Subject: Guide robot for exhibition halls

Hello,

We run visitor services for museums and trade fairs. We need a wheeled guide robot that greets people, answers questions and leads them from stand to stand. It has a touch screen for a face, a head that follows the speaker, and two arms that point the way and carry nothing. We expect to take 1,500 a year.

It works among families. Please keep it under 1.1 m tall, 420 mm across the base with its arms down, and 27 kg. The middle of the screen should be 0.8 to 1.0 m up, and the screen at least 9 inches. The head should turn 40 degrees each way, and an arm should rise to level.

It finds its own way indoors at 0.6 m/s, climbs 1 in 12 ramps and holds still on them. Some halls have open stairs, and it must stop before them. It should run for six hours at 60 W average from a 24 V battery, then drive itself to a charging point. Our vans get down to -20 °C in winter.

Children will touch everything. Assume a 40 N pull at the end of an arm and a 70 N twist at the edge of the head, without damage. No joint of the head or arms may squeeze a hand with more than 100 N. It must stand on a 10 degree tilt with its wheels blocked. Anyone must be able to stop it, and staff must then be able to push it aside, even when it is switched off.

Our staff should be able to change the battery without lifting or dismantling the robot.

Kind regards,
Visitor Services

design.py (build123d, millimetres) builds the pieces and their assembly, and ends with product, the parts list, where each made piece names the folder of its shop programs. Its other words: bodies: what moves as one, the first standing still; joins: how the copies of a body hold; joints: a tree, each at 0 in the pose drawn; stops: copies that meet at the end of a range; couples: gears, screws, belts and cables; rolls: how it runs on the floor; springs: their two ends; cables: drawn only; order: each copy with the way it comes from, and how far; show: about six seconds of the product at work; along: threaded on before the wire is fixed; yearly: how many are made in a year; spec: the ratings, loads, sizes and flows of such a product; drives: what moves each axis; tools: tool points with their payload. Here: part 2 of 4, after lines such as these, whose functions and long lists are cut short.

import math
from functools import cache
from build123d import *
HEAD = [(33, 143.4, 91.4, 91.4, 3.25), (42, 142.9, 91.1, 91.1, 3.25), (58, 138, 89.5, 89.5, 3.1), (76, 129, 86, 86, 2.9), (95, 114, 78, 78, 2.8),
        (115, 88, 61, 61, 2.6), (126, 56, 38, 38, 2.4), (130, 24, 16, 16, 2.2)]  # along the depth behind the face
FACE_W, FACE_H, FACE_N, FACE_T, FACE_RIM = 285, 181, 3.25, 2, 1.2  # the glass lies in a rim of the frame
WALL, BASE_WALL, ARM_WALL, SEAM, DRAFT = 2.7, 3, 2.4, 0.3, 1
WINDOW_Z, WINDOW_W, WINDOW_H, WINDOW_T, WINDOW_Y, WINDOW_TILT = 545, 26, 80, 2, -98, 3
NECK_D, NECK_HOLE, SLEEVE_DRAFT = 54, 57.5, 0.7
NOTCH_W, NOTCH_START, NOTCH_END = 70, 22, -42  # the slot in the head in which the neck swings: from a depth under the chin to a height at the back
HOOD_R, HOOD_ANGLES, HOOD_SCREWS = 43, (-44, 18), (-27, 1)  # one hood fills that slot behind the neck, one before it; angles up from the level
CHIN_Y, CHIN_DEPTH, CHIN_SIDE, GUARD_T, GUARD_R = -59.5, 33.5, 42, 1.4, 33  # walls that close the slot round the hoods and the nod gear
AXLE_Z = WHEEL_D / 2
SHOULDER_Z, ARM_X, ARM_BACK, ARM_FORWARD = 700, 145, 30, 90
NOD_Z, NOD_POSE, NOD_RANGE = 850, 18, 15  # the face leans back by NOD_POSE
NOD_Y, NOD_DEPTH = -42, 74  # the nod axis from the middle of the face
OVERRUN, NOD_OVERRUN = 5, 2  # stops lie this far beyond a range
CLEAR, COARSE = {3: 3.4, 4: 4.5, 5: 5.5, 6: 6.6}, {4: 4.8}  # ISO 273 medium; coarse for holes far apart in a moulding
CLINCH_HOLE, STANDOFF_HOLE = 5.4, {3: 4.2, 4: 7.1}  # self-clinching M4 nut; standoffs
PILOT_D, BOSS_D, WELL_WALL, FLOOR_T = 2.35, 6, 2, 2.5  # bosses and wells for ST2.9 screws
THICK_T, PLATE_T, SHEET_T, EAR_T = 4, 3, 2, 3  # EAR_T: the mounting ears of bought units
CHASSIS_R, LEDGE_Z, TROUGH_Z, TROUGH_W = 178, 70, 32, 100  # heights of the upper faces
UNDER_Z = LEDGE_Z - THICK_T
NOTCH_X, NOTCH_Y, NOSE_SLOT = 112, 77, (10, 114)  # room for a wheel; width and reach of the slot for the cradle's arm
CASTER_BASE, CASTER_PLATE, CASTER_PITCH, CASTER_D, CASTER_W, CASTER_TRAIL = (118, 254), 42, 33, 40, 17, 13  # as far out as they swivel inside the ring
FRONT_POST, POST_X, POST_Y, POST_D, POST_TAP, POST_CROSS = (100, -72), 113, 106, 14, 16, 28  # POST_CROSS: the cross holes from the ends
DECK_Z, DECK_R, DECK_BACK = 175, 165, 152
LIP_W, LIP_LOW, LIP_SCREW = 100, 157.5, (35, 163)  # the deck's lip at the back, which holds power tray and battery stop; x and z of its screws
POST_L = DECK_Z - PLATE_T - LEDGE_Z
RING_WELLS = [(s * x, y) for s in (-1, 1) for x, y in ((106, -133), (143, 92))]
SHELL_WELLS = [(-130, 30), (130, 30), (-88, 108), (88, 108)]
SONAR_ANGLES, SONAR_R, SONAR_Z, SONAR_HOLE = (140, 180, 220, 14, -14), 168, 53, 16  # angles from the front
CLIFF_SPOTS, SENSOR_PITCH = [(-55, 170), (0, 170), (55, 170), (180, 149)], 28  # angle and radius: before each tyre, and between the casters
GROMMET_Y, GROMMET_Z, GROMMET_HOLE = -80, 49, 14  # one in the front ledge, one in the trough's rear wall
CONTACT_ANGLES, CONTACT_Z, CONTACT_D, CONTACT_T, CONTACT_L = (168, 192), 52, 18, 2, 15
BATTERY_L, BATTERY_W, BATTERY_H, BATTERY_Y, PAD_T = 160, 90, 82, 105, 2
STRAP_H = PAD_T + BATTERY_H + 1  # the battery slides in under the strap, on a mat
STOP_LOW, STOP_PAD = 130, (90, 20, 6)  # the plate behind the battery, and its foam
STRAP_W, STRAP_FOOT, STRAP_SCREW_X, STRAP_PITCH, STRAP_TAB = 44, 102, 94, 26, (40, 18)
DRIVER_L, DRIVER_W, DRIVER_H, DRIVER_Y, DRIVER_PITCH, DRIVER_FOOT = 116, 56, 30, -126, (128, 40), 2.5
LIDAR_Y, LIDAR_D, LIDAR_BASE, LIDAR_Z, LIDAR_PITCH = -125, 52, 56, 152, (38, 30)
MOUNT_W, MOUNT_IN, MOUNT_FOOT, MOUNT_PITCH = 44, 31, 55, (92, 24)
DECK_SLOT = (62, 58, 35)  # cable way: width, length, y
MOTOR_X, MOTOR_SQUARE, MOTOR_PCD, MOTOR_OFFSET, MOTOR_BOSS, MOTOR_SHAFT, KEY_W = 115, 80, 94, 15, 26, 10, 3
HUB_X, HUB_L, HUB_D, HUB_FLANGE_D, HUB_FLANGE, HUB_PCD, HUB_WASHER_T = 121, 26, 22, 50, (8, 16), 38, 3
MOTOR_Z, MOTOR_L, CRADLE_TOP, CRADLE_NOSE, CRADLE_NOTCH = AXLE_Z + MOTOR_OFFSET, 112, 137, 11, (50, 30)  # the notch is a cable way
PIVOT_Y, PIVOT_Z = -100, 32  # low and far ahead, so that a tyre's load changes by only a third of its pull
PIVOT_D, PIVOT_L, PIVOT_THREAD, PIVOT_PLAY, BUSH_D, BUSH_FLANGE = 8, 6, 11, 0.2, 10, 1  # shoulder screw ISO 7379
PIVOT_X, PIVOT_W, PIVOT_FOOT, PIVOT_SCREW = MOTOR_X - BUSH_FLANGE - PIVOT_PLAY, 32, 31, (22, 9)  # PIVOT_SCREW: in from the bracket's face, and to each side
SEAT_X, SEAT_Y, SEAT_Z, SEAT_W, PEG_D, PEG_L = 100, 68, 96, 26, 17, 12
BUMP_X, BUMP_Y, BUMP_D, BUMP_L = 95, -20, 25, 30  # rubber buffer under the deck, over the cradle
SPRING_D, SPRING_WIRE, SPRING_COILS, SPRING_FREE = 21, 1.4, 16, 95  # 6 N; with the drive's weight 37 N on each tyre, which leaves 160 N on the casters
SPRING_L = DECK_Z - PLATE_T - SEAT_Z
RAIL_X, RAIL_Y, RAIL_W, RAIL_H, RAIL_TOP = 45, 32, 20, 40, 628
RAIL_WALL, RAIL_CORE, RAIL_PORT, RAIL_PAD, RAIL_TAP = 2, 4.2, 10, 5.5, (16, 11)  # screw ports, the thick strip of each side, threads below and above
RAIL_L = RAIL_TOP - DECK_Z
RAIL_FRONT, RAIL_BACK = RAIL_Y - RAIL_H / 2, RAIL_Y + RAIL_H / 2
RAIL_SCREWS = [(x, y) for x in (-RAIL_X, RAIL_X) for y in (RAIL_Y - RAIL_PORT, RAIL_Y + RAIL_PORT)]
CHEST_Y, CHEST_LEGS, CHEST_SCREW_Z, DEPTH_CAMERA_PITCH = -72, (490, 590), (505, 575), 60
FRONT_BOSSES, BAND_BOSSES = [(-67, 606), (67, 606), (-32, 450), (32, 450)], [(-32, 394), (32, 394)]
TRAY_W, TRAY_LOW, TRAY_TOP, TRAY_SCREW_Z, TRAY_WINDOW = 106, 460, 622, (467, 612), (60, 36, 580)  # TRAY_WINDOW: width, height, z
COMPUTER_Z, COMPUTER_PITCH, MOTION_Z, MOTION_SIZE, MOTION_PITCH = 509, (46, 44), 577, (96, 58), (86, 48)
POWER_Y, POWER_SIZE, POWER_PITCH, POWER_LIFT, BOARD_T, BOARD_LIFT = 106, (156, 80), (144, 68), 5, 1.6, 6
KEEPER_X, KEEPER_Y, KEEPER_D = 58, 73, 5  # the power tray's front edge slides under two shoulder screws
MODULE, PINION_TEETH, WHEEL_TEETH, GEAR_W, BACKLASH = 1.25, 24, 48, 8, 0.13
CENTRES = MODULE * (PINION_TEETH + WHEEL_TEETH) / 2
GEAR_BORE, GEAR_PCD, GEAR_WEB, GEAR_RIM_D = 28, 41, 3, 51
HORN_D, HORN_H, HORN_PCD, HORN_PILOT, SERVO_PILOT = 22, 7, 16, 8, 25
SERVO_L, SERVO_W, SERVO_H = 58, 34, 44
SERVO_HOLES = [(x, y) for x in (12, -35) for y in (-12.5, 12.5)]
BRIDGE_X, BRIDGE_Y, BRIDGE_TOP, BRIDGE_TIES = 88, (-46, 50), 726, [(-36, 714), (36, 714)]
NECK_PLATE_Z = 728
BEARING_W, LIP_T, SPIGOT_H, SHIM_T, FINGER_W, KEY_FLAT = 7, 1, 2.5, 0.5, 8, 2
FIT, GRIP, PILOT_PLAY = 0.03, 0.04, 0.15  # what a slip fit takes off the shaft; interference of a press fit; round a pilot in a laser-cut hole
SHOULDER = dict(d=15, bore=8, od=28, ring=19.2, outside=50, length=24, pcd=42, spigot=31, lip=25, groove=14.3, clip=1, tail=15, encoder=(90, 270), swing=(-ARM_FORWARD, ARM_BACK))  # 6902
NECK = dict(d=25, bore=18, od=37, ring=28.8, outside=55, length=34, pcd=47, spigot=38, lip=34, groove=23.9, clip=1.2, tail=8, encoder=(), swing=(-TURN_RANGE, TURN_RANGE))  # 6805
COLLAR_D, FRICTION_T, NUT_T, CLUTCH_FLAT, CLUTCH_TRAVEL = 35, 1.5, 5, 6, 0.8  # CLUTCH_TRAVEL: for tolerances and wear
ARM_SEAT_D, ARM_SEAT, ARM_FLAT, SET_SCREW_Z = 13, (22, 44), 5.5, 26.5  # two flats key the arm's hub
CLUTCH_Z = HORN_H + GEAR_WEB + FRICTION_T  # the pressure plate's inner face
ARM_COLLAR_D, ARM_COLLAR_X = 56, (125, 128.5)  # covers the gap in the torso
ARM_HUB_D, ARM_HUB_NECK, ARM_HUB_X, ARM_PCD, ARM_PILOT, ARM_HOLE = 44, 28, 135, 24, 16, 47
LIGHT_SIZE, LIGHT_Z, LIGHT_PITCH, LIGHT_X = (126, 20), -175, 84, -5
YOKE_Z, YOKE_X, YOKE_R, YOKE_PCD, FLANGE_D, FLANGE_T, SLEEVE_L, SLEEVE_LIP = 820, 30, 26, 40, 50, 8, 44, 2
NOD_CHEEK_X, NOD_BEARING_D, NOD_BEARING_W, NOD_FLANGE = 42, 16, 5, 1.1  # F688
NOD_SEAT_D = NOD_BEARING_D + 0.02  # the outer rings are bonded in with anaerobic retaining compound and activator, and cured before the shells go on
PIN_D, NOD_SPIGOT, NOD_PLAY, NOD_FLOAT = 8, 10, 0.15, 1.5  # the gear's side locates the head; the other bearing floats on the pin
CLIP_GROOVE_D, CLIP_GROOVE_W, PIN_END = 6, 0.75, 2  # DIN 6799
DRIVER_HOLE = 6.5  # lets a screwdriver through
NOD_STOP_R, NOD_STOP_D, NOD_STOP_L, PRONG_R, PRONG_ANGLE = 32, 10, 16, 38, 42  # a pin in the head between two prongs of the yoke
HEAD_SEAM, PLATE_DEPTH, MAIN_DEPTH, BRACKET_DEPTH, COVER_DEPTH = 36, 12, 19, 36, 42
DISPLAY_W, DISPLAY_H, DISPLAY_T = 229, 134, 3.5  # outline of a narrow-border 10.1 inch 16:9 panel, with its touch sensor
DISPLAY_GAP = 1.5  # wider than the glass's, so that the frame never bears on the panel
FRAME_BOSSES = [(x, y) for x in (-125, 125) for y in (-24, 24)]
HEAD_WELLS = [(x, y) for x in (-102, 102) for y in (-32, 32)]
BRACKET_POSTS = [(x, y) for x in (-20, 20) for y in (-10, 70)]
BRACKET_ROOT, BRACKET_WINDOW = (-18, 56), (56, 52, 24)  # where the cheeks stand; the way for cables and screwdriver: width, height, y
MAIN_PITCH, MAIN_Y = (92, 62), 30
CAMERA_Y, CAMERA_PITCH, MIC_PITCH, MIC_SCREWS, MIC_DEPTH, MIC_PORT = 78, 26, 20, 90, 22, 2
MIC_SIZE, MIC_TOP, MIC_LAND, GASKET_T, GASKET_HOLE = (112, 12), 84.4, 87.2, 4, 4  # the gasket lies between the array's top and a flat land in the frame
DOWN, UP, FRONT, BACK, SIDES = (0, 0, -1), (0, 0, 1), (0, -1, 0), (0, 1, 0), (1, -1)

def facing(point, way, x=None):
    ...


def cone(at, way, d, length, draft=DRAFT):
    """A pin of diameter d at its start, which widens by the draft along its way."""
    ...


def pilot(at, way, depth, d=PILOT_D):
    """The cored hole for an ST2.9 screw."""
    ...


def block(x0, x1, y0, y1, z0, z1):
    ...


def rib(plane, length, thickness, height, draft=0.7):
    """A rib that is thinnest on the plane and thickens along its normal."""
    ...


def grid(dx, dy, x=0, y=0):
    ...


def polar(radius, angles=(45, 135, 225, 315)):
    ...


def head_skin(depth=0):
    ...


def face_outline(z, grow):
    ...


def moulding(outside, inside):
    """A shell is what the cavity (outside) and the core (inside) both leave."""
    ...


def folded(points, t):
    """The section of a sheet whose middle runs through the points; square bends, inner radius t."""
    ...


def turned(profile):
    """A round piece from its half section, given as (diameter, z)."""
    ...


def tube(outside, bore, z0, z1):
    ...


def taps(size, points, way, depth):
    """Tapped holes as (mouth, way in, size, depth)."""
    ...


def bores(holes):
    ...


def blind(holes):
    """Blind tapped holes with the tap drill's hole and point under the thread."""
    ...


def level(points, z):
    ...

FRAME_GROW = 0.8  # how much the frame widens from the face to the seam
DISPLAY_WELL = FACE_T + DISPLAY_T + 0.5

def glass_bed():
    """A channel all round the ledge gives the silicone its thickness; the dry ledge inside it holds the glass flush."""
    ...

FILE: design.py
@cache
def frame_outside():
    with BuildPart() as part:
        add(Solid.make_loft([face_outline(0, 0), face_outline(HEAD_SEAM + 8, FRAME_GROW + 0.2)], True))
        add(Solid.make_loft([face_outline(-1, 0.1 - FACE_RIM), face_outline(FACE_T, -FACE_RIM)], True), mode=Mode.SUBTRACT)
        add(glass_bed(), mode=Mode.SUBTRACT)
        with BuildSketch(Plane.XY.offset(DISPLAY_WELL)):
            RectangleRounded(DISPLAY_W + 2 * DISPLAY_GAP, DISPLAY_H + 2 * DISPLAY_GAP, DISPLAY_GAP)
        extrude(amount=FACE_T - DISPLAY_WELL, taper=-DRAFT, mode=Mode.SUBTRACT)
    return part.part


def chin_guard():
    """A pocket behind the chin: its roof ends close to the front hood, and its sides meet those of the head's back."""
    floor, back, side = FACE_T + FLOOR_T, DISPLAY_WELL + FLOOR_T, NOTCH_W / 2 + 1
    low, step = -FACE_H / 2 - 1, -DISPLAY_H / 2 - DISPLAY_GAP - 2.2
    with BuildPart() as guard:
        add(rib(Plane((0, CHIN_Y - GUARD_T / 2, CHIN_DEPTH), (1, 0, 0), DOWN), 2 * side + GUARD_T, GUARD_T, CHIN_DEPTH - back + 1, 0.6))
        for s in SIDES:
            add(rib(Plane((s * (side + GUARD_T / 2), (CHIN_Y + low) / 2, HEAD_SEAM), BACK, DOWN), CHIN_Y - low, GUARD_T, HEAD_SEAM - floor + 1, 0.6))
            add(rib(Plane((s * (side + GUARD_T / 2), CHIN_Y - 7.5, CHIN_SIDE), BACK, DOWN), 14, GUARD_T - 0.2, CHIN_SIDE - HEAD_SEAM + 1, 0.6))
        add(rib(Plane((0, (CHIN_Y + step) / 2, back), (1, 0, 0), DOWN), 2 * (side + GUARD_T) + 1, CHIN_Y - step + 1, back - floor + 1, DRAFT))
    return guard.part


@cache
def frame_inside():
    floor = FACE_T + FLOOR_T
    with BuildPart() as part:
        add(block(-160, 160, -110, 110, -1, HEAD_SEAM))
        add(Solid.make_loft([face_outline(HEAD_SEAM, FRAME_GROW - 1.6), face_outline(HEAD_SEAM + 2.8, FRAME_GROW - 1.8)], True))  # lip
        with BuildSketch(Plane.XZ.offset(FACE_H / 2 - 10)) as notch:
            Polygon((1 - NOTCH_W / 2, NOTCH_START), (NOTCH_W / 2 - 1, NOTCH_START), (NOTCH_W / 2 + 1, HEAD_SEAM + 4), (-NOTCH_W / 2 - 1, HEAD_SEAM + 4), align=None)
            fillet(notch.vertices().group_by(Axis.Y)[0], 4)
        extrude(amount=15, mode=Mode.SUBTRACT)
        add(Solid.make_loft([face_outline(floor, -WALL), face_outline(HEAD_SEAM + 4, FRAME_GROW - WALL - 0.2)], True), mode=Mode.SUBTRACT)
        add(chin_guard())
        with BuildSketch(Plane.YZ):  # land for the microphones' gasket, with a ramp that leads it in
            end, slope = MIC_DEPTH + MIC_SIZE[1] / 2, math.tan(math.radians(DRAFT))
            Polygon((MIC_LAND - (MIC_DEPTH - floor + 1) * slope, floor - 1), (FACE_H / 2, floor - 1), (FACE_H / 2, HEAD_SEAM - 1), (MIC_LAND + 1.6, HEAD_SEAM - 1),
                    (MIC_LAND + (end - MIC_DEPTH) * slope, end), align=None)
        extrude(amount=MIC_SIZE[0] / 2, both=True)
        add([cone((x, y, PLATE_DEPTH), (0, 0, -1), BOSS_D, PLATE_DEPTH - floor + 1) for x, y in FRAME_BOSSES])
        add([pilot((x, y, PLATE_DEPTH), (0, 0, -1), 8.2) for x, y in FRAME_BOSSES], mode=Mode.SUBTRACT)
        add(cone((0, CAMERA_Y, floor), DOWN, 7.6, floor, 0), mode=Mode.SUBTRACT)
    return part.part


MIC_X = [(k - 2.5) * MIC_PITCH for k in range(6)]
MIC_PORTS = [(x, FACE_H / 2 + 1, MIC_DEPTH) for x in MIC_X]


def make_head_frame():
    with BuildPart() as part:
        add(moulding(frame_outside(), frame_inside()))
        add([cone(at, (0, -1, 0), MIC_PORT, 7, 0) for at in MIC_PORTS], mode=Mode.SUBTRACT)
    return part.part


def make_microphone_gasket():
    """Closed-cell foam, squeezed by a third, which gives each microphone a duct of its own to its port."""
    with BuildPart() as part:
        with BuildSketch():
            RectangleRounded(*MIC_SIZE, 2)
            with Locations([(x, 0) for x in MIC_X]):
                Circle(GASKET_HOLE / 2, mode=Mode.SUBTRACT)
        extrude(amount=GASKET_T)
    return part.part


@cache
def head_back_outside():
    with BuildPart() as part:
        add(head_skin())
        add([cone((x, y, COVER_DEPTH + FLOOR_T), (0, 0, 1), 7.5, 80) for x, y in HEAD_WELLS], mode=Mode.SUBTRACT)
    return part.part


def slot_walls():
    """They stand along the neck's slot and reach up to the nod gear."""
    low, top, deep = -FACE_H / 2 - 10, NOTCH_END - 7, HEAD[-1][0]
    with BuildPart() as walls:
        with BuildSketch(Plane.YZ):
            Polygon((low, HEAD_SEAM + SEAM), (NOD_Y - GUARD_R - 1, HEAD_SEAM + SEAM), (NOD_Y - GUARD_R + 0.2, NOD_DEPTH + 4), (top, NOD_DEPTH + 4), (top + 1, deep), (low, deep), align=None)
            with Locations((NOD_Y, NOD_DEPTH)):
                Circle(GUARD_R, mode=Mode.SUBTRACT)
        extrude(amount=NOTCH_W, both=True)
        add(rib(Plane.XY.offset(HEAD_SEAM), NOTCH_W + 2 + 2 * GUARD_T, 2 * FACE_H, deep - HEAD_SEAM, 0.6), mode=Mode.INTERSECT)
    return walls.part


@cache
def head_back_inside():
    with BuildPart() as part:
        add(block(-160, 160, -110, 110, HEAD_SEAM + SEAM, 140))
        add(head_skin(WALL), mode=Mode.SUBTRACT)
        add(slot_walls())
        add(Solid.make_loft([face_outline(HEAD_SEAM, FRAME_GROW - 1.3), face_outline(HEAD_SEAM + 3.1, FRAME_GROW - 1.5)], True), mode=Mode.SUBTRACT)
        add([cone((x, y, COVER_DEPTH), (0, 0, 1), 7.5 + 2 * WELL_WALL, 80) for x, y in HEAD_WELLS])
        add([cone((x, y, COVER_DEPTH), (0, 0, 1), CLEAR[3], 4, 0) for x, y in HEAD_WELLS], mode=Mode.SUBTRACT)
        with BuildSketch(Plane.XY.offset(HEAD_SEAM - 1)):
            with Locations((0, NOTCH_END + 2 - 35)):
                RectangleRounded(NOTCH_W + 2, 70, 8)
        extrude(amount=100, taper=0.6, mode=Mode.SUBTRACT)
    return part.part


def make_head_back():
    return moulding(head_back_outside(), head_back_inside())


def make_neck_sleeve():
    lean = SLEEVE_L * math.tan(math.radians(SLEEVE_DRAFT))
    top, bore = NECK_D / 2, FLANGE_D / 2 + 0.15
    with BuildPart() as part:
        with BuildSketch(Plane.XZ):
            Polygon((bore - 2, 0), (bore - 2, -SLEEVE_LIP), (bore, -SLEEVE_LIP), (bore + lean, -SLEEVE_L), (top + lean, -SLEEVE_L), (top, 0), align=None)
        revolve(axis=Axis.Z)
    return part.part


# The hood's origin is on the nod axis, in the outer face of the yoke's plain cheek; x points back, y up, z outward.
HOOD_L, HOOD_WALL = 2 * YOKE_X + FLOOR_T, 2
HOOD_HOLES, HOOD_MIDDLE = polar(GEAR_PCD / 2, HOOD_SCREWS), sum(HOOD_ANGLES) / 2


def hood_outside():
    return cone((0, 0, FLOOR_T), DOWN, 2 * HOOD_R - 2, HOOD_L + FLOOR_T)


@cache
def hood_inside():
    with BuildPart() as part:
        with BuildSketch(Plane.XY.offset(FLOOR_T)):
            Polygon((0, 0), *polar(60, HOOD_ANGLES), align=None)
            Circle(GEAR_BORE / 2 + 1, mode=Mode.SUBTRACT)
            with Locations(HOOD_HOLES):
                Circle(CLEAR[3] / 2, mode=Mode.SUBTRACT)
        extrude(amount=-HOOD_L - FLOOR_T, taper=DRAFT)
        add(cone((0, 0, 0), DOWN, 2 * (HOOD_R - HOOD_WALL) - 2, HOOD_L), mode=Mode.SUBTRACT)
        reach = HOOD_R - YOKE_R - 3.4  # a rib leans on the other cheek's rim
        add(Rot(0, 0, HOOD_MIDDLE) * rib(Plane((HOOD_R - 1.6 - reach / 2, 0, 1 - 2 * YOKE_X)), reach, 1.1, 2 * YOKE_X - 1, 0.6))
    return part.part


def make_neck_hood():
    """Keeps fingers out of the nod gears."""
    return moulding(hood_outside(), hood_inside())


# ================================================================ chassis, all
POSTS = [(s * x, y) for s in (-1, 1) for x, y in (FRONT_POST, (POST_X, POST_Y))]
CASTERS = grid(*CASTER_BASE)
CASTER_HOLES = [p for x, y in CASTERS for p in grid(CASTER_PITCH, CASTER_PITCH, x, y)]
PIVOT_HOLES = grid(2 * (PIVOT_X - PIVOT_SCREW[0]), 2 * PIVOT_SCREW[1], 0, PIVOT_Y)
STRAP_HOLES = grid(2 * STRAP_SCREW_X, STRAP_PITCH, 0, BATTERY_Y)
DRIVER_HOLES = grid(*DRIVER_PITCH, 0, DRIVER_Y)
MOUNT_HOLES = grid(*MOUNT_PITCH, 0, LIDAR_Y)
SONARS = [Rot(0, 0, a) * Pos(0, -SONAR_R, UNDER_Z) for a in SONAR_ANGLES]
CLIFFS = [Rot(0, 0, a) * Pos(0, -r, UNDER_Z) for a, r in CLIFF_SPOTS]
SENSOR_HOLES = [tuple((p * Pos(s * SENSOR_PITCH / 2, 0, 0)).position)[:2] for p in SONARS + CLIFFS for s in (-1, 1)]
CHASSIS_TAPS = (taps(4, level(CASTER_HOLES + RING_WELLS + STRAP_HOLES + PIVOT_HOLES, LEDGE_Z), DOWN, THICK_T)
                + taps(3, level(SENSOR_HOLES + DRIVER_HOLES, LEDGE_Z), DOWN, THICK_T))
BUMPS, SEATS, KEEPERS, LIP_HOLES = ([(s * x, y) for s in SIDES] for x, y in ((BUMP_X, BUMP_Y), (SEAT_X, SEAT_Y), (KEEPER_X, KEEPER_Y), LIP_SCREW))
DECK_TAPS = (taps(3, level(SHELL_WELLS + MOUNT_HOLES + KEEPERS, DECK_Z), DOWN, PLATE_T)
             + taps(4, [(x, DECK_BACK, z) for x, z in LIP_HOLES], FRONT, PLATE_T))
WALL_HOLE = ((0, TROUGH_W / 2 + THICK_T, GROMMET_Z), FRONT, GROMMET_HOLE, THICK_T)


def make_chassis():
    """One plate with a trough for the gearmotors; the casters go under its two ledges."""
    wall, high, low = (TROUGH_W + THICK_T) / 2, LEDGE_Z - THICK_T / 2, TROUGH_Z - THICK_T / 2
    with BuildPart() as part:
        with BuildSketch(Plane.YZ):
            add(folded([(-190, high), (-wall, high), (-wall, low), (wall, low), (wall, high), (190, high)], THICK_T))
        extrude(amount=190, both=True)
        with BuildSketch() as plan:
            Circle(CHASSIS_R)
            with Locations((NOTCH_X + 50, 0), (-NOTCH_X - 50, 0)):
                RectangleRounded(100, 2 * NOTCH_Y, 5, mode=Mode.SUBTRACT)
            with Locations([(s * (NOTCH_X + NOSE_SLOT[0] / 2), -NOSE_SLOT[1] / 2) for s in SIDES]):
                SlotOverall(*NOSE_SLOT[::-1], rotation=90, mode=Mode.SUBTRACT)
            fillet([v for v in plan.vertices() if abs(v.X) > NOTCH_X + 6 and abs(v.Y) < NOTCH_Y + 1], 4)
            with Locations(POSTS):
                Circle(CLEAR[6] / 2, mode=Mode.SUBTRACT)
            with Locations((0, GROMMET_Y)):
                Circle(GROMMET_HOLE / 2, mode=Mode.SUBTRACT)
        extrude(amount=LEDGE_Z + 1, mode=Mode.INTERSECT)
        add(bores(CHASSIS_TAPS + [WALL_HOLE]), mode=Mode.SUBTRACT)
    return part.part


def make_deck():
    t = PLATE_T
    with BuildPart() as part:
        with BuildSketch(Plane.XY.offset(DECK_Z)) as plan:
            Circle(DECK_R)
            with Locations((0, LIDAR_Y - 20)):
                RectangleRounded(2 * (MOUNT_IN + SHEET_T), LIDAR_BASE + 50, 4, mode=Mode.SUBTRACT)
            fillet(plan.vertices().group_by(Axis.Y)[0], 4)
            with Locations((0, DECK_BACK - 2 * t)):
                Rectangle(2 * DECK_R, 40, align=(Align.CENTER, Align.MIN), mode=Mode.SUBTRACT)
            with Locations((0, DECK_SLOT[2])):
                RectangleRounded(*DECK_SLOT[:2], 8, mode=Mode.SUBTRACT)
            for points, d in ((POSTS + BUMPS, CLEAR[6]), (RAIL_SCREWS + SEATS, CLEAR[5])):
                with Locations(points):
                    Circle(d / 2, mode=Mode.SUBTRACT)
        extrude(amount=-t)
        with BuildSketch(Plane.YZ):
            add(folded([(POWER_Y, DECK_Z - t / 2), (DECK_BACK - t / 2, DECK_Z - t / 2), (DECK_BACK - t / 2, LIP_LOW)], t))
        extrude(amount=LIP_W / 2, both=True)
        add(bores(DECK_TAPS), mode=Mode.SUBTRACT)
    return part.part


def make_power_tray():
    """Slides out through the hatch with the power board and its fuse."""
    t = SHEET_T
    with BuildPart() as part:
        with BuildSketch(Plane.XY.offset(DECK_Z)) as plan:
            with Locations((0, POWER_Y)):
                RectangleRounded(*POWER_SIZE, 4)
            with Locations([(x, y - 7) for x, y in KEEPERS]):
                SlotCenterToCenter(16, KEEPER_D + 0.6, rotation=90, mode=Mode.SUBTRACT)
            fillet([v for v in plan.vertices().group_by(Axis.Y)[0] if abs(v.X) < KEEPER_X + KEEPER_D], 2.5)
            with Locations(grid(*POWER_PITCH, 0, POWER_Y)):
                Circle(STANDOFF_HOLE[3] / 2, mode=Mode.SUBTRACT)
        extrude(amount=t)
        with BuildSketch(Plane.YZ):
            add(folded([(POWER_Y, DECK_Z + t / 2), (DECK_BACK + t / 2, DECK_Z + t / 2), (DECK_BACK + t / 2, LIP_LOW)], t))
        extrude(amount=LIP_W / 2, both=True)
        add([cone((x, DECK_BACK, z), BACK, CLEAR[4], t, 0) for x, z in LIP_HOLES], mode=Mode.SUBTRACT)
    return part.part


POST_TAPS = taps(6, [(0, 0, 0)], UP, POST_TAP) + taps(6, [(0, 0, POST_L)], DOWN, POST_TAP)
# The cross holes take a tommy bar while a post is tightened, and at the back the hatch's screws.
CROSS_TAPS = taps(4, [(0, POST_D / 2, z) for z in (POST_CROSS, POST_L - POST_CROSS)], FRONT, POST_D)


def make_post():
    with BuildPart() as part:
        Cylinder(POST_D / 2, POST_L, align=(Align.CENTER, Align.CENTER, Align.MIN))
        chamfer(part.edges().filter_by(GeomType.CIRCLE), 0.5)
        add(blind(POST_TAPS) + bores(CROSS_TAPS), mode=Mode.SUBTRACT)
    return part.part


def make_battery_strap():
    """A hat over the battery, open to the back, with a tab down its front."""
    t, top = SHEET_T, STRAP_H + SHEET_T / 2
    leg, tab = (BATTERY_L + t) / 2 + 0.5, (BATTERY_W + t) / 2
    with BuildPart() as part:
        with BuildSketch(Plane.XZ):
            add(folded([(-STRAP_FOOT, t / 2), (-leg, t / 2), (-leg, top), (leg, top), (leg, t / 2), (STRAP_FOOT, t / 2)], t))
        extrude(amount=STRAP_W / 2, both=True)
        with BuildSketch(Plane.YZ):
            add(folded([(-tab, top - STRAP_TAB[1]), (-tab, top), (0, top)], t))
        extrude(amount=STRAP_TAB[0] / 2, both=True)
        with Locations(level(grid(2 * STRAP_SCREW_X, STRAP_PITCH), t)):
            Hole(CLEAR[4] / 2, t)
    return part.part


def make_battery_stop():
    """Hangs on the deck's lip and presses the battery against the strap's tab; y is the height above the floor."""
    with BuildPart() as part:
        with BuildSketch():
            with Locations((0, STOP_LOW)):
                RectangleRounded(LIP_W, LIP_SCREW[1] + 7 - STOP_LOW, 4, align=(Align.CENTER, Align.MIN))
            with Locations(LIP_HOLES):
                Circle(CLEAR[4] / 2, mode=Mode.SUBTRACT)
        extrude(amount=SHEET_T)
    return part.part


def make_battery_pad():
    """Foam, squeezed by a third."""
    with BuildPart() as part:
        with BuildSketch():
            RectangleRounded(*STOP_PAD[:2], 4)
        extrude(amount=STOP_PAD[2])
    return part.part

def make_battery_mat():
    with BuildPart() as part:
        with BuildSketch():
            RectangleRounded(BATTERY_L, BATTERY_W, 5)
        extrude(amount=PAD_T)
    return part.part


def make_lidar_mount():
    t = SHEET_T
    leg, foot = MOUNT_IN + t / 2, DECK_Z - PLATE_T - LIDAR_Z - t / 2
    with BuildPart() as part:
        with BuildSketch(Plane.XZ):
            add(folded([(-MOUNT_FOOT, foot), (-leg, foot), (-leg, -t / 2), (leg, -t / 2), (leg, foot), (MOUNT_FOOT, foot)], t))
        extrude(amount=MOUNT_W / 2, both=True)
        with Locations(level(grid(*MOUNT_PITCH), foot) + level(grid(*LIDAR_PITCH), 0)):
            Hole(CLEAR[3] / 2, t)
    return part.part


CONTACT = [(0, -CONTACT_L), (4, -CONTACT_L), (5, 0.5 - CONTACT_L), (5, 0), (CONTACT_D, 0), (CONTACT_D, CONTACT_T - 1),
           (CONTACT_D - 2, CONTACT_T), (0, CONTACT_T)]


def make_dock_contact():
    return turned(CONTACT)


# ================================================================ sprung wheel drive, all
MOTOR_HOLES = [(x, y + MOTOR_OFFSET) for x, y in polar(MOTOR_PCD / 2)]  # 80 mm gearhead flange


def make_cradle():
    """Carries both gearmotors, so that the wheels rise together and their whole track steadies the robot."""
    t, half, nose = THICK_T, MOTOR_SQUARE / 2 + 3, CRADLE_NOSE
    leg, low, high = MOTOR_X + t / 2, MOTOR_Z - MOTOR_SQUARE / 2, MOTOR_Z + MOTOR_SQUARE / 2
    near, far, bend = SEAT_Y - SEAT_W / 2, SEAT_Y + SEAT_W / 2, SEAT_Z + t
    with BuildPart() as part:
        with BuildSketch(Plane.XZ):
            add(folded([(-leg, 0), (-leg, CRADLE_TOP - t / 2), (leg, CRADLE_TOP - t / 2), (leg, 0)], t))
        extrude(amount=nose - PIVOT_Y + 1, both=True)
        with BuildSketch(Plane.YZ) as side:
            Polygon((PIVOT_Y - nose, PIVOT_Z - nose), (PIVOT_Y + nose, PIVOT_Z - nose), (-half, low), (half, low), (half, bend + t), (near, bend + t), (near, bend), (far, bend),
                    (far, high - 10), (half, high), (half, CRADLE_TOP + 1), (-half, CRADLE_TOP + 1), (-half, high - 15), (PIVOT_Y - nose, PIVOT_Z + nose), align=None)
            fillet([v for v in side.vertices() if v.Y < low + 1], 8)
            with Locations((0, low)):
                SlotCenterToCenter(2 * (AXLE_Z - low), MOTOR_BOSS + 0.3, rotation=90, mode=Mode.SUBTRACT)  # a gearhead's boss slides up to its end
            with Locations([(x, y + AXLE_Z) for x, y in MOTOR_HOLES]):
                Circle(CLEAR[5] / 2, mode=Mode.SUBTRACT)
            with Locations((PIVOT_Y, PIVOT_Z)):
                Circle(BUSH_D / 2, mode=Mode.SUBTRACT)
        extrude(amount=leg + t, both=True, mode=Mode.INTERSECT)
        with BuildSketch(Plane.XZ.offset(-SEAT_Y)):  # the springs' seats
            for s in SIDES:
                add(folded([(s * leg, bend + t), (s * leg, SEAT_Z - t / 2), (s * (SEAT_X - 12), SEAT_Z - t / 2)], t))
        extrude(amount=SEAT_W / 2, both=True)
        with Locations(level(SEATS, SEAT_Z)):
            Hole(CLEAR[5] / 2, t)
        with BuildSketch(Plane.XY.offset(CRADLE_TOP)):
            with Locations((0, half)):
                RectangleRounded(CRADLE_NOTCH[0], 2 * CRADLE_NOTCH[1], 10)
        extrude(amount=-t, mode=Mode.SUBTRACT)
    return part.part


PIVOT_DROP, PIVOT_HOLE = UNDER_Z - PIVOT_Z, 6.1


def make_pivot_bracket():
    """Hangs under the front ledge; its slots take up the cradle's bent width."""
    t, (inward, apart) = THICK_T, PIVOT_SCREW
    with BuildPart() as part:
        with BuildSketch(Plane.XZ):
            add(folded([(-PIVOT_FOOT, -t / 2), (-t / 2, -t / 2), (-t / 2, -2 * PIVOT_DROP)], t))
        extrude(amount=PIVOT_W, both=True)
        with BuildSketch(Plane.YZ):
            RectangleRounded(PIVOT_W, 2 * (PIVOT_DROP + CRADLE_NOSE), CRADLE_NOSE)
            with Locations((0, -PIVOT_DROP)):
                Circle(PIVOT_HOLE / 2, mode=Mode.SUBTRACT)
        extrude(amount=PIVOT_FOOT, both=True, mode=Mode.INTERSECT)
        with BuildSketch():
            with Locations([(-inward, s * apart) for s in SIDES]):
                SlotCenterToCenter(2, CLEAR[4])
        extrude(amount=-t, mode=Mode.SUBTRACT)
    return part.part


PEG = [(5, 0), (PEG_D, 0), (PEG_D, PEG_L - 2), (PEG_D - 4, PEG_L), (5, PEG_L)]


def make_spring_peg():
    return turned(PEG)


def make_spring():
    return tube(SPRING_D, SPRING_D - 2 * SPRING_WIRE, 0, SPRING_L)


HUB_TAPS = taps(5, level(polar(HUB_PCD / 2), HUB_FLANGE[1]), DOWN, HUB_FLANGE[1] - HUB_FLANGE[0])
KEYWAY_TO = MOTOR_SHAFT / 2 + 1.4  # DIN 6885
HUB_SPIGOT = HUB_D - 2 * FIT
WHEEL_HUB = [(MOTOR_SHAFT, 0.4), (MOTOR_SHAFT + 0.8, 0), (HUB_D - 1, 0), (HUB_D, 0.5), (HUB_D, HUB_FLANGE[0]), (HUB_FLANGE_D - 1, HUB_FLANGE[0]),
             (HUB_FLANGE_D, HUB_FLANGE[0] + 0.5), (HUB_FLANGE_D, HUB_FLANGE[1] - 0.5), (HUB_FLANGE_D - 1, HUB_FLANGE[1]), (HUB_SPIGOT, HUB_FLANGE[1]),
             (HUB_SPIGOT, HUB_L - 0.8), (HUB_SPIGOT - 1.6, HUB_L), (MOTOR_SHAFT, HUB_L)]


def make_wheel_hub():
    with BuildPart() as part:
        add(turned(WHEEL_HUB))
        add(block(0, KEYWAY_TO, -KEY_W / 2, KEY_W / 2, 0, HUB_L), mode=Mode.SUBTRACT)
        add(bores(HUB_TAPS), mode=Mode.SUBTRACT)
    return part.part


# ================================================================ column, all
def rail_section():
    """Outline and void of a closed 20 x 40 profile with two screw ports."""
    w, h = RAIL_W / 2, RAIL_H / 2
    outside = [(w, h - 1), (w - 1, h)]
    void = [(w - RAIL_PAD, 3), (w - RAIL_WALL, 5), (w - RAIL_WALL, h - RAIL_WALL), (RAIL_CORE, h - RAIL_WALL), (RAIL_CORE, RAIL_PORT - 2), (2, RAIL_PORT - RAIL_CORE)]
    halves = [quarter + [(-x, y) for x, y in quarter[::-1]] for quarter in (outside, void)]
    return [half + [(-x, -y) for x, y in half] for half in halves]


RAIL_TAPS = taps(5, [(0, s * RAIL_PORT, 0) for s in SIDES], UP, RAIL_TAP[0]) + taps(5, [(0, s * RAIL_PORT, RAIL_L) for s in SIDES], DOWN, RAIL_TAP[1])
# Holes from one jig set the heights of board tray, torso back and chest bracket.
RAIL_EDGE_TAPS = [tap for s in SIDES for tap in taps(4, [(0, s * RAIL_H / 2, z - DECK_Z) for z in TRAY_SCREW_Z], (0, -s, 0), 7.5)]
RAIL_SIDE_TAPS = taps(4, [(RAIL_W / 2, 0, z - DECK_Z) for z in CHEST_SCREW_Z], (-1, 0, 0), RAIL_PAD)


def make_column_rail():
    outside, void = rail_section()
    with BuildPart() as part:
        with BuildSketch():
            Polygon(*outside, align=None)
            Polygon(*void, align=None, mode=Mode.SUBTRACT)
            with Locations((0, -RAIL_PORT), (0, RAIL_PORT)):
                Circle(RAIL_CORE / 2, mode=Mode.SUBTRACT)
        extrude(amount=RAIL_L)
        add(bores(RAIL_TAPS + RAIL_SIDE_TAPS) + blind(RAIL_EDGE_TAPS), mode=Mode.SUBTRACT)
    return part.part


def cut_holes(plane, depth, *sets):
    """Round holes through a sheet: sets of (points, diameter) on a plane."""
    return [cone(plane.from_local_coords(p), plane.z_dir, d, depth, 0) for points, d in sets for p in points]


TRAY_HOLES = [(s * RAIL_X, z) for s in (-1, 1) for z in TRAY_SCREW_Z]


def make_board_tray():
    face = Plane.XZ.offset(-RAIL_FRONT)
    with BuildPart() as part:
        with BuildSketch(face):
            with Locations((0, (TRAY_LOW + TRAY_TOP) / 2)):
                RectangleRounded(TRAY_W, TRAY_TOP - TRAY_LOW, 4)
            with Locations((0, TRAY_WINDOW[2])):
                RectangleRounded(*TRAY_WINDOW[:2], 5, mode=Mode.SUBTRACT)
        extrude(amount=SHEET_T)
        add(cut_holes(face, SHEET_T, (TRAY_HOLES, CLEAR[4]), (grid(*COMPUTER_PITCH, 0, COMPUTER_Z), CLEAR[3]),
                      (grid(*MOTION_PITCH, 0, MOTION_Z), STANDOFF_HOLE[3])), mode=Mode.SUBTRACT)
    return part.part


CHEST_X = RAIL_X + RAIL_W / 2
DEPTH_CAMERA_HOLES = [(0, WINDOW_Z + s * DEPTH_CAMERA_PITCH / 2) for s in (-1, 1)]


def make_chest_bracket():
    """Reaches forward from the rails, and carries the depth camera and the torso's front."""
    t, (low, high) = SHEET_T, CHEST_LEGS
    face, (ear_x, ear_z), (tongue_x, tongue_z) = Plane.XZ.offset(-CHEST_Y - t), FRONT_BOSSES[1], BAND_BOSSES[1]
    with BuildPart() as part:
        with BuildSketch(Plane.XY.offset(low)):
            add(folded([(-CHEST_X - t / 2, RAIL_Y + 10), (-CHEST_X - t / 2, CHEST_Y + t / 2), (CHEST_X + t / 2, CHEST_Y + t / 2), (CHEST_X + t / 2, RAIL_Y + 10)], t))
        extrude(amount=high - low)
        with BuildSketch(face):
            with Locations((0, (tongue_z + ear_z) / 2)):
                RectangleRounded(2 * tongue_x + 12, ear_z - tongue_z + 12, 5)
            with Locations((0, ear_z)):
                SlotCenterToCenter(2 * ear_x, 14)
        extrude(amount=t)
        add(cut_holes(face, t, (FRONT_BOSSES + BAND_BOSSES + DEPTH_CAMERA_HOLES, CLEAR[3]), ([(0, WINDOW_Z)], 16)), mode=Mode.SUBTRACT)
        add(cut_holes(Plane.YZ.offset(-70), 140, ([(RAIL_Y, z) for z in CHEST_SCREW_Z], CLEAR[4])), mode=Mode.SUBTRACT)
    return part.part


# ================================================================ servo joints, all
# A joint's own frame lies on the inner face of its plate, with z toward the gears.
SHOULDERS = [Location(Plane((s * BRIDGE_X, 0, SHOULDER_Z), (0, 1, 0), (s, 0, 0))) for s in (1, -1)]
TURN = Pos(0, 0, NECK_PLATE_Z)
HEAD_AT = Pos(0, 0, NOD_Z) * Rot(90 - NOD_POSE, 0, 0) * Rot(0, 180, 0) * Pos(0, -NOD_Y, -NOD_DEPTH)
NOD_SERVO = Location(Plane((NOD_CHEEK_X + PLATE_T, NOD_Y + CENTRES, NOD_DEPTH), (0, -1, 0), (-1, 0, 0)))
SERVOS = [SHOULDERS[0] * Pos(0, -CENTRES, 0), SHOULDERS[1] * Pos(0, CENTRES, 0), TURN * Pos(0, -CENTRES, 0), HEAD_AT * NOD_SERVO]


def servo_holes(place):
    return [place * hole for hole in cut_holes(Plane.XY, PLATE_T, (SERVO_HOLES, CLEAR[3]), ([(0, 0)], SERVO_PILOT + PILOT_PLAY))]


def encoder_screws(joint):
    return polar(joint["pcd"] / 2, joint["encoder"])


def housing_screws(joint):
    return polar(joint["pcd"] / 2) + encoder_screws(joint)


def housing_holes(place, joint):
    return [place * hole for hole in cut_holes(Plane.XY, PLATE_T, (housing_screws(joint), CLEAR[3]), ([(0, 0)], joint["spigot"] + PILOT_PLAY))]


def make_shoulder_bridge():
    t, cheek = PLATE_T, BRIDGE_X + PLATE_T / 2
    with BuildPart() as part:
        with BuildSketch(Plane.XZ):
            add(folded([(-cheek, BRIDGE_TOP + 5), (-cheek, RAIL_TOP + t / 2), (cheek, RAIL_TOP + t / 2), (cheek, BRIDGE_TOP + 5)], t))
        extrude(amount=60, both=True)
        with BuildSketch(Plane.YZ):
            with Locations((sum(BRIDGE_Y) / 2, BRIDGE_TOP - 60)):
                RectangleRounded(BRIDGE_Y[1] - BRIDGE_Y[0], 120, 6)
            with Locations(BRIDGE_TIES):
                Circle(CLEAR[4] / 2, mode=Mode.SUBTRACT)
        extrude(amount=100, both=True, mode=Mode.INTERSECT)
        with BuildSketch(Plane.XY.offset(RAIL_TOP)):
            RectangleRounded(62, 70, 12)  # cable way
            with Locations(RAIL_SCREWS):
                Circle(CLEAR[5] / 2)
        extrude(amount=t, mode=Mode.SUBTRACT)
        for place, servo in zip(SHOULDERS, SERVOS):
            add(housing_holes(place, SHOULDER) + servo_holes(servo), mode=Mode.SUBTRACT)
    return part.part


def make_neck_plate():
    t, (tie_y, tie_z) = PLATE_T, BRIDGE_TIES[1]
    leg, top = BRIDGE_X - t / 2, NECK_PLATE_Z + t / 2
    with BuildPart() as part:
        with BuildSketch(Plane.XZ.offset(tie_y), Plane.XZ.offset(-tie_y)):
            add(folded([(-leg, tie_z - 9), (-leg, top), (leg, top), (leg, tie_z - 9)], t))
        extrude(amount=8, both=True)
        with BuildSketch(Plane.XY.offset(NECK_PLATE_Z)):
            Rectangle(2 * (BRIDGE_X - 4 * t), 2 * tie_y)
            with Locations((sum(SERVO_HOLES[0][:1] + SERVO_HOLES[-1][:1]) / 2, -CENTRES)):
                RectangleRounded(SERVO_L + 2, SERVO_W + 3, 5)
        extrude(amount=t)
        add(housing_holes(TURN, NECK) + servo_holes(SERVOS[2]), mode=Mode.SUBTRACT)
        add(cut_holes(Plane.YZ.offset(-100), 200, (BRIDGE_TIES, CLINCH_HOLE)), mode=Mode.SUBTRACT)
    return part.part


def housing_section(joint):
    od, length, outside, spigot = joint["od"], joint["length"], joint["outside"], joint["spigot"]
    return [(od + 1, -length), (outside - 1, -length), (outside, 0.5 - length), (outside, -0.5), (outside - 1, 0), (spigot, 0), (spigot, SPIGOT_H - 0.5),
            (spigot - 1, SPIGOT_H), (joint["lip"], SPIGOT_H), (joint["lip"], -LIP_T), (od, -LIP_T), (od, 0.5 - length)]


def housing(joint):
    with BuildPart() as part:
        add(turned(housing_section(joint)))
        with Locations(housing_screws(joint)):
            Hole(CLEAR[3] / 2, joint["length"])
    return part.part


def make_shoulder_housing():
    return housing(SHOULDER)


def make_neck_housing():
    return housing(NECK)


def spacer_length(joint):
    return joint["length"] - LIP_T - 2 * BEARING_W - 0.1


def make_shoulder_spacer():
    return tube(SHOULDER["od"] - 0.1, SHOULDER["lip"], 0, spacer_length(SHOULDER))


def make_neck_spacer():
    return tube(NECK["od"] - 0.1, NECK["lip"], 0, spacer_length(NECK))


def cap_taps(joint):
    return taps(3, level(polar(joint["pcd"] / 2), THICK_T / 2), DOWN, THICK_T)


def stop_cap(joint):
    """Keeps the bearings in; the stop finger swings in its arc slot."""
    start, end = joint["swing"][0] - OVERRUN, joint["swing"][1] + OVERRUN
    with BuildSketch() as slot:
        Polygon((0, 0), *polar(60, (start, (start + end) / 2, end)), align=None)
        for angle in (start, end):
            Rectangle(60, FINGER_W, rotation=angle, align=(Align.MIN, Align.CENTER))
        Circle(joint["od"] / 2 + 1.5, mode=Mode.INTERSECT)
    with BuildPart() as part:
        with BuildSketch():
            Circle(joint["outside"] / 2)
            Circle(joint["lip"] / 2, mode=Mode.SUBTRACT)
            add(slot.sketch, mode=Mode.SUBTRACT)
            for at in encoder_screws(joint):
                with Locations(at):
                    Circle(CLEAR[3] / 2, mode=Mode.SUBTRACT)
        extrude(amount=THICK_T / 2, both=True)
        add(bores(cap_taps(joint)), mode=Mode.SUBTRACT)
    return part.part


def make_shoulder_cap():
    return stop_cap(SHOULDER)


def make_neck_cap():
    return stop_cap(NECK)


def stop_finger(joint):
    """Sits on two flats of the shaft, and bears the 12 N m of a hand that forces the joint against its stop."""
    with BuildSketch() as hole:
        Circle(joint["d"] / 2 + 0.1)
        Rectangle(joint["d"] - 2 * KEY_FLAT + 0.2, 40, mode=Mode.INTERSECT)
    with BuildPart() as part:
        with BuildSketch():
            Rectangle(30, FINGER_W, align=(Align.MIN, Align.CENTER))
            Circle(joint["od"] / 2 + 1, mode=Mode.INTERSECT)
            Circle(joint["lip"] / 2 - 0.6)
            add(hole.sketch, mode=Mode.SUBTRACT)
        extrude(amount=THICK_T)
    return part.part


def make_shoulder_finger():
    return stop_finger(SHOULDER)


def make_neck_finger():
    return stop_finger(NECK)


def make_pressure_plate():
    with BuildSketch() as hole:
        Circle(SHOULDER["d"] / 2 + 0.1)
        split(bisect_by=Plane.YZ.offset(CLUTCH_FLAT + 0.1), keep=Keep.BOTTOM)
    with BuildPart() as part:
        with BuildSketch():
            Circle(COLLAR_D / 2)
            add(hole.sketch, mode=Mode.SUBTRACT)
        extrude(amount=SHEET_T)
    return part.part


def groove_z(joint):
    """The circlip's groove (DIN 471), from its outer to its inner flank."""
    inner = -joint["length"] - SHIM_T - THICK_T - 0.1
    return inner - joint["clip"] - 0.1, inner


def journal(joint):
    """A hollow shaft from its inner end to the shoulder for the bearings."""
    d, end, (outer, inner) = joint["d"], -joint["length"] - joint["tail"], groove_z(joint)
    return [(joint["bore"], end + 0.5), (joint["bore"] + 1, end), (d - 1, end), (d, end + 0.5), (d, outer), (joint["groove"], outer), (joint["groove"], inner), (d, inner), (d, -LIP_T)]


def tail_flats(joint):
    return [block(s * (joint["d"] / 2 - KEY_FLAT), s * 30, -20, 20, -60, -joint["length"] - 0.2) for s in SIDES]


GEAR_LAND, CLUTCH_STOP = GEAR_BORE - 0.1, CLUTCH_Z - CLUTCH_TRAVEL
SHOULDER_SHAFT = journal(SHOULDER) + [
    (19, -LIP_T), (19, 3.5), (COLLAR_D, 3.5), (COLLAR_D, HORN_H - FRICTION_T), (GEAR_LAND, HORN_H - FRICTION_T), (GEAR_LAND, CLUTCH_STOP), (15, CLUTCH_STOP),
    (15, ARM_SEAT[0] - 0.6), (13.8, ARM_SEAT[0]), (ARM_SEAT_D - FIT, ARM_SEAT[0]), (ARM_SEAT_D - FIT, ARM_SEAT[1] - 0.5), (ARM_SEAT_D - FIT - 1, ARM_SEAT[1]),
    (SHOULDER["bore"] + 1, ARM_SEAT[1]), (SHOULDER["bore"], ARM_SEAT[1] - 0.5)]


def make_shoulder_shaft():
    with BuildPart() as part:
        add(turned(SHOULDER_SHAFT))
        add(tail_flats(SHOULDER), mode=Mode.SUBTRACT)
        add(block(CLUTCH_FLAT, 30, -20, 20, CLUTCH_STOP, 60), mode=Mode.SUBTRACT)  # keys the pressure plate
        add([block(s * (ARM_FLAT - FIT / 2), s * 30, -20, 20, ARM_SEAT[0], 60) for s in SIDES], mode=Mode.SUBTRACT)
    return part.part


HUB_FACE, COLLAR_IN, COLLAR_OUT = (x - BRIDGE_X for x in (ARM_HUB_X, *ARM_COLLAR_X))
ARM_HUB = [(2 * ARM_FLAT, ARM_SEAT[0] + 0.8), (2 * ARM_FLAT + 1.6, ARM_SEAT[0]), (ARM_HUB_NECK - 1, ARM_SEAT[0]), (ARM_HUB_NECK, ARM_SEAT[0] + 0.5), (ARM_HUB_NECK, 31),
           (ARM_HUB_D - 1, 31), (ARM_HUB_D, 31.5), (ARM_HUB_D, COLLAR_IN), (ARM_COLLAR_D - 1, COLLAR_IN), (ARM_COLLAR_D, COLLAR_IN + 0.5),
           (ARM_COLLAR_D, COLLAR_OUT - 0.5), (ARM_COLLAR_D - 1, COLLAR_OUT), (ARM_HUB_D, COLLAR_OUT), (ARM_HUB_D, HUB_FACE - 0.5), (ARM_HUB_D - 1, HUB_FACE), (ARM_PILOT, HUB_FACE), (ARM_PILOT, HUB_FACE + 1.5),
           (ARM_PILOT - 1, HUB_FACE + 2), (2 * ARM_FLAT, HUB_FACE + 2)]
ARM_HUB_TAPS = taps(3, level(polar(ARM_PCD / 2), HUB_FACE), DOWN, 8)
SET_SCREW_TAP = taps(5, [(ARM_HUB_NECK / 2, 0, SET_SCREW_Z)], (-1, 0, 0), 9)


def double_d(d, flats, z0, z1):
    """A round bar with two flats."""
    return cone((0, 0, z0), UP, d, z1 - z0, 0) & block(-flats / 2, flats / 2, -d, d, z0, z1)


def make_arm_hub():
    with BuildPart() as part:
        add(turned(ARM_HUB))
        add(double_d(ARM_SEAT_D, 2 * ARM_FLAT, ARM_SEAT[0], HUB_FACE + 2), mode=Mode.SUBTRACT)
        add(blind(ARM_HUB_TAPS) + bores(SET_SCREW_TAP), mode=Mode.SUBTRACT)
    return part.part


SPINDLE_TOP, GEAR_FACE = YOKE_Z - NECK_PLATE_Z, HORN_H + GEAR_W
SPINDLE = journal(NECK) + [
    (GEAR_LAND, -LIP_T), (GEAR_LAND, GEAR_FACE), (FLANGE_D, GEAR_FACE), (FLANGE_D, GEAR_FACE + 6), (GEAR_BORE, GEAR_FACE + 6), (GEAR_BORE, SPINDLE_TOP - FLANGE_T),
    (FLANGE_D, SPINDLE_TOP - FLANGE_T), (FLANGE_D, SPINDLE_TOP - SLEEVE_LIP), (FLANGE_D - 4, SPINDLE_TOP - SLEEVE_LIP), (FLANGE_D - 4, SPINDLE_TOP),
    (NECK["bore"] + 1, SPINDLE_TOP), (NECK["bore"], SPINDLE_TOP - 0.5)]
SPINDLE_TAPS = taps(4, level(polar(YOKE_PCD / 2), SPINDLE_TOP), DOWN, FLANGE_T) + taps(3, level(polar(GEAR_PCD / 2), GEAR_FACE), UP, 6)


def make_neck_spindle():
    with BuildPart() as part:
        add(turned(SPINDLE))
        add(tail_flats(NECK), mode=Mode.SUBTRACT)
        add(bores(SPINDLE_TAPS), mode=Mode.SUBTRACT)
    return part.part


def involute(teeth, turn=0):
    """A spur gear of 20 degrees, with a tooth on the x axis."""
    pitch, pressure = MODULE * teeth / 2, math.radians(20)
    base, root, tip = pitch * math.cos(pressure), pitch - 1.25 * MODULE, pitch + MODULE

    def half_tooth(r):
        a = math.acos(min(base / r, 1))
        return math.degrees((math.pi * MODULE / 2 - BACKLASH) / (2 * pitch) + math.tan(pressure) - pressure - math.tan(a) + a)

    def spot(r, angle):
        return Vector(polar(r, [angle])[0])

    start, edges = max(base, root), []
    radii = [start, (start + tip) / 2, tip]
    for k in range(teeth):
        mid = turn + 360 * k / teeth
        up, down = ([spot(r, mid + s * half_tooth(r)) for r in radii] for s in (-1, 1))
        feet = [spot(root, mid + a) for a in (-half_tooth(start), half_tooth(start), 360 / teeth - half_tooth(start))]
        edges += [Edge.make_three_point_arc(*up), Edge.make_line(up[-1], down[-1]), Edge.make_three_point_arc(*down), Edge.make_line(feet[1], feet[2])]
        if base > root:
            edges += [Edge.make_line(feet[0], up[0]), Edge.make_line(down[0], feet[1])]
    return Face(Wire(edges))


def make_pinion():
    with BuildPart() as part:
        extrude(involute(PINION_TEETH), GEAR_W, dir=UP)
        Hole(HORN_PILOT / 2)
        with Locations(polar(HORN_PCD / 2)):
            Hole(CLEAR[3] / 2)
    return part.part


def make_gear_wheel():
    """One wheel for shoulders, neck and nod."""
    with BuildPart() as part:
        extrude(involute(WHEEL_TEETH, 180 / WHEEL_TEETH), GEAR_W, dir=UP)
        add(cone((0, 0, GEAR_WEB), UP, GEAR_RIM_D, GEAR_W), mode=Mode.SUBTRACT)
        Hole(GEAR_BORE / 2)
        with Locations(polar(GEAR_PCD / 2)):
            Hole(CLEAR[3] / 2)
    return part.part


NOD_GEAR = HEAD_AT * Location(Plane((YOKE_X, NOD_Y, NOD_DEPTH), (0, 1, 0), (1, 0, 0)))
HOOD_AT = facing((YOKE_X, 0, NOD_Z), (1, 0, 0), BACK)
HOODS = [HOOD_AT, HOOD_AT * Rot(0, 0, 180 - 2 * HOOD_MIDDLE)]
YOKE_TAPS = (taps(3, [(NOD_GEAR * Pos(*p)).position for p in polar(GEAR_PCD / 2)], (1, 0, 0), PLATE_T)
             + taps(3, [(hood * Pos(*p)).position for hood in HOODS for p in HOOD_HOLES], (-1, 0, 0), PLATE_T))


def make_neck_yoke():
    t, cheek, swing = PLATE_T, YOKE_X - PLATE_T / 2, NOD_RANGE + NOD_OVERRUN
    with BuildPart() as part:
        with BuildSketch(Plane.XZ):
            add(folded([(-cheek, NOD_Z + 40), (-cheek, YOKE_Z + t / 2), (cheek, YOKE_Z + t / 2), (cheek, NOD_Z + 40)], t))
        extrude(amount=40, both=True)
        with BuildSketch(Plane.YZ):
            with Locations((0, NOD_Z - 25)):
                SlotCenterToCenter(50, 2 * YOKE_R, rotation=90)
            with Locations((0, NOD_Z)):
                Circle(PIN_D / 2, mode=Mode.SUBTRACT)
        extrude(amount=40, both=True, mode=Mode.INTERSECT)
        with BuildSketch(Plane(HOOD_AT).rotated((90 - NOD_POSE, 0, 0))):  # prongs for the nod's stop
            Polygon((0, 0), *polar(60, (-PRONG_ANGLE, 0, PRONG_ANGLE)), align=None)
            Circle(PRONG_R, mode=Mode.INTERSECT)
            Circle(YOKE_R - 1, mode=Mode.SUBTRACT)
            Polygon((0, 0), *polar(60, (-swing, swing)), align=None, mode=Mode.SUBTRACT)
            for s in SIDES:
                Rectangle(60, NOD_STOP_D, rotation=s * swing, align=(Align.MIN, Align.CENTER), mode=Mode.SUBTRACT)
        extrude(amount=-t)
        add(cut_holes(Plane.XY.offset(YOKE_Z), t, (polar(YOKE_PCD / 2), CLEAR[4]), ([(0, 0)], NECK["bore"] + 4)), mode=Mode.SUBTRACT)
        add(bores(YOKE_TAPS) + [NOD_GEAR * cone((0, 0, 0), DOWN, NOD_SPIGOT, t, 0)], mode=Mode.SUBTRACT)
    return part.part


NOD_OUT = NOD_CHEEK_X + PLATE_T + NOD_FLANGE  # a bearing's outer face
NOD_SPACER_L, SPIGOT_D, SPIGOT_L = NOD_OUT - NOD_BEARING_W - YOKE_X, NOD_SPIGOT + GRIP, PLATE_T - 0.3
RELIEF_D, RELIEF_END = 8.2, 1.5  # the bore is free of the pin where the press fit closes it
NOD_SPACER = [(RELIEF_D, -SPIGOT_L), (SPIGOT_D - 0.6, -SPIGOT_L), (SPIGOT_D, 0.3 - SPIGOT_L), (SPIGOT_D, 0), (GEAR_LAND, 0), (GEAR_LAND, GEAR_WEB + 0.5), (GEAR_LAND - 1, GEAR_WEB + 1),
              (10.5, GEAR_WEB + 1), (10.5, NOD_SPACER_L), (PIN_D + 0.8, NOD_SPACER_L), (PIN_D, NOD_SPACER_L - 0.4), (PIN_D, RELIEF_END), (RELIEF_D, RELIEF_END)]


def make_nod_spacer():
    """Pressed into the yoke, it centres the gear wheel on the pin."""
    return turned(NOD_SPACER)


# Each clip's working face along the pin, and the way its thickness runs from there: two hold bearing, spacer and cheek together, and the third stands off the floating bearing.
PIN_CLIPS = [(-NOD_OUT - NOD_FLOAT, -1), (YOKE_X - PLATE_T - NOD_PLAY, -1), (NOD_OUT + NOD_PLAY, 1)]
PIN_GROOVES = [sorted((z, z + s * CLIP_GROOVE_W)) for z, s in PIN_CLIPS]
PIN_HALF = PIN_END - PIN_GROOVES[0][0]


def make_nod_pin():
    d = PIN_D - FIT
    with BuildPart() as part:
        Cylinder(d / 2, 2 * PIN_HALF)
        chamfer(part.edges().filter_by(GeomType.CIRCLE), 0.5)
        add([tube(PIN_D + 1, CLIP_GROOVE_D, *groove) for groove in PIN_GROOVES], mode=Mode.SUBTRACT)
    return part.part


NOD_STOP = facing((-NOD_CHEEK_X, NOD_Y + NOD_STOP_R, NOD_DEPTH), (1, 0, 0))


def make_head_bracket():
    t, cheek, (low, top), deep = PLATE_T, NOD_CHEEK_X + PLATE_T / 2, BRACKET_ROOT, NOD_DEPTH + 20
    (post_x, post_y), far_cheek = BRACKET_POSTS[-1], Plane.XY.offset(2 * NOD_CHEEK_X + t)
    with BuildPart() as part:
        with BuildSketch(Plane.XZ):
            add(folded([(-cheek, 110), (-cheek, BRACKET_DEPTH + t / 2), (cheek, BRACKET_DEPTH + t / 2), (cheek, 110)], t))
        extrude(amount=70, both=True)
        with BuildSketch(Plane.YZ) as side:
            Polygon((low, 0), (top, 0), (top, BRACKET_DEPTH + 16), (top - 10, deep), (NOD_Y - 16, deep), (NOD_Y - 16, NOD_DEPTH - 16), (low, BRACKET_DEPTH + 10), align=None)
            fillet(side.vertices().group_by(Axis.X)[0], 15)
            fillet(side.vertices().group_by(Axis.Y)[-1].sort_by(Axis.X)[-1], 5)
            with Locations((NOD_Y, NOD_DEPTH)):
                Circle(NOD_SEAT_D / 2, mode=Mode.SUBTRACT)
        extrude(amount=60, both=True, mode=Mode.INTERSECT)
        with BuildSketch(Plane.XY.offset(BRACKET_DEPTH)):
            with Locations((0, top)):
                RectangleRounded(2 * (post_x + 8), 2 * (post_y + 8 - top), 6)
        extrude(amount=t)
        with BuildSketch(Plane.XY.offset(BRACKET_DEPTH)):
            with Locations((0, BRACKET_WINDOW[2])):
                RectangleRounded(*BRACKET_WINDOW[:2], 8)
            with Locations(BRACKET_POSTS):
                Circle(CLEAR[4] / 2)
        extrude(amount=t, mode=Mode.SUBTRACT)
        add(servo_holes(NOD_SERVO) + [NOD_STOP * cone((0, 0, 0), DOWN, CLEAR[5], t, 0)], mode=Mode.SUBTRACT)
        add([NOD_SERVO * hole for hole in cut_holes(far_cheek, t, (SERVO_HOLES + polar(HORN_PCD / 2), DRIVER_HOLE))], mode=Mode.SUBTRACT)
    return part.part


MAIN_HOLES = grid(*MAIN_PITCH, 0, MAIN_Y)
CAMERA_HOLES = [(s * CAMERA_PITCH / 2, CAMERA_Y) for s in (-1, 1)]
MIC_HOLES = [(s * MIC_SCREWS / 2, CAMERA_Y) for s in (-1, 1)]


def make_display_plate():
    with BuildPart() as part:
        with BuildSketch(Plane.XY.offset(PLATE_DEPTH)):
            RectangleRounded(2 * FRAME_BOSSES[-1][0] + 12, 2 * (-CHIN_Y - 2), 32)
            with Locations((0, CAMERA_Y - 14)):
                RectangleRounded(MIC_SCREWS + 16, 40, 5)
            with Locations((70, MAIN_Y)):
                RectangleRounded(22, 36, 4, mode=Mode.SUBTRACT)  # for the display's cable
        extrude(amount=SHEET_T)
        add(cut_holes(Plane.XY.offset(PLATE_DEPTH), SHEET_T, (FRAME_BOSSES + CAMERA_HOLES + MIC_HOLES, CLEAR[3]),
                      (MAIN_HOLES + HEAD_WELLS, STANDOFF_HOLE[3]), (BRACKET_POSTS, STANDOFF_HOLE[4]), ([(0, CAMERA_Y - 3)], 9)), mode=Mode.SUBTRACT)
    return part.part


# ================================================================ circuit boards, bare
LIGHT_HOLES = [(s * LIGHT_PITCH / 2, 0) for s in (-1, 1)]


def board(size, holes):
    with BuildPart() as part:
        with BuildSketch():
            RectangleRounded(*size, 2)
            with Locations(holes):
                Circle(1.6, mode=Mode.SUBTRACT)
        extrude(amount=BOARD_T)
    return part.part


def make_power_board():
    return board(POWER_SIZE, grid(*POWER_PITCH))


def make_motion_board():
    return board(MOTION_SIZE, grid(*MOTION_PITCH))


def make_light_board():
    return board(LIGHT_SIZE, LIGHT_HOLES)


# ================================================================ standard parts
HEADS = {"ISO7045": {3: (5.6, 2.4)}, "ISO7380": {3: (5.7, 1.65), 4: (7.6, 2.2), 5: (9.5, 2.75), 6: (10.5, 3.3)}, "ISO4762": {3: (5.5, 3)}, "TAPPING": {2.9: (5.5, 2.4)}}


@cache
def screw(name):
    """A screw by its catalogue name."""
    kind, size = name.split()
    d, length = (float(v) for v in size.lstrip("M").split("x"))
    across, high = HEADS[kind][d]
    point = [(0.6, -length), (d, 0.8 * d - length)] if kind == "TAPPING" else [(0.77 * d, -length), (d, 0.12 * d - length)]
    crown = [(across, high * (0.2 if kind == "ISO7380" else 0.45)), (0.85 * across, 0.7 * high), (0.55 * across, high)]
    if kind == "ISO4762":
        crown = [(across, 0.9 * high), (0.9 * across, high)]
    with BuildPart() as part:
        add(turned([(0, -length), *point, (d, 0), (across, 0), *crown, (0, high)]))
        with BuildSketch(Plane.XY.offset(high)):
            if kind in ("ISO7380", "ISO4762"):
                RegularPolygon(0.31 * d, 6, major_radius=False)
            else:
                Rectangle(2.8, 0.7)
                Rectangle(0.7, 2.8)
        extrude(amount=-0.6 * high, mode=Mode.SUBTRACT)
    return part.part

def socket(flats, top, depth):
    return Solid.extrude(Face(Wire.make_polygon(level(polar(flats / math.sqrt(3), range(0, 360, 60)), top))), (0, 0, -depth))


def nut(d, flats, high):
    with BuildPart() as part:
        with BuildSketch():
            RegularPolygon(flats / 2, 6, major_radius=False)
            Circle(d / 2, mode=Mode.SUBTRACT)
        extrude(amount=high)
    return part.part


def lock_nut():
    return nut(6, 10, 5.2) + tube(9, 6, 5.2, 7)
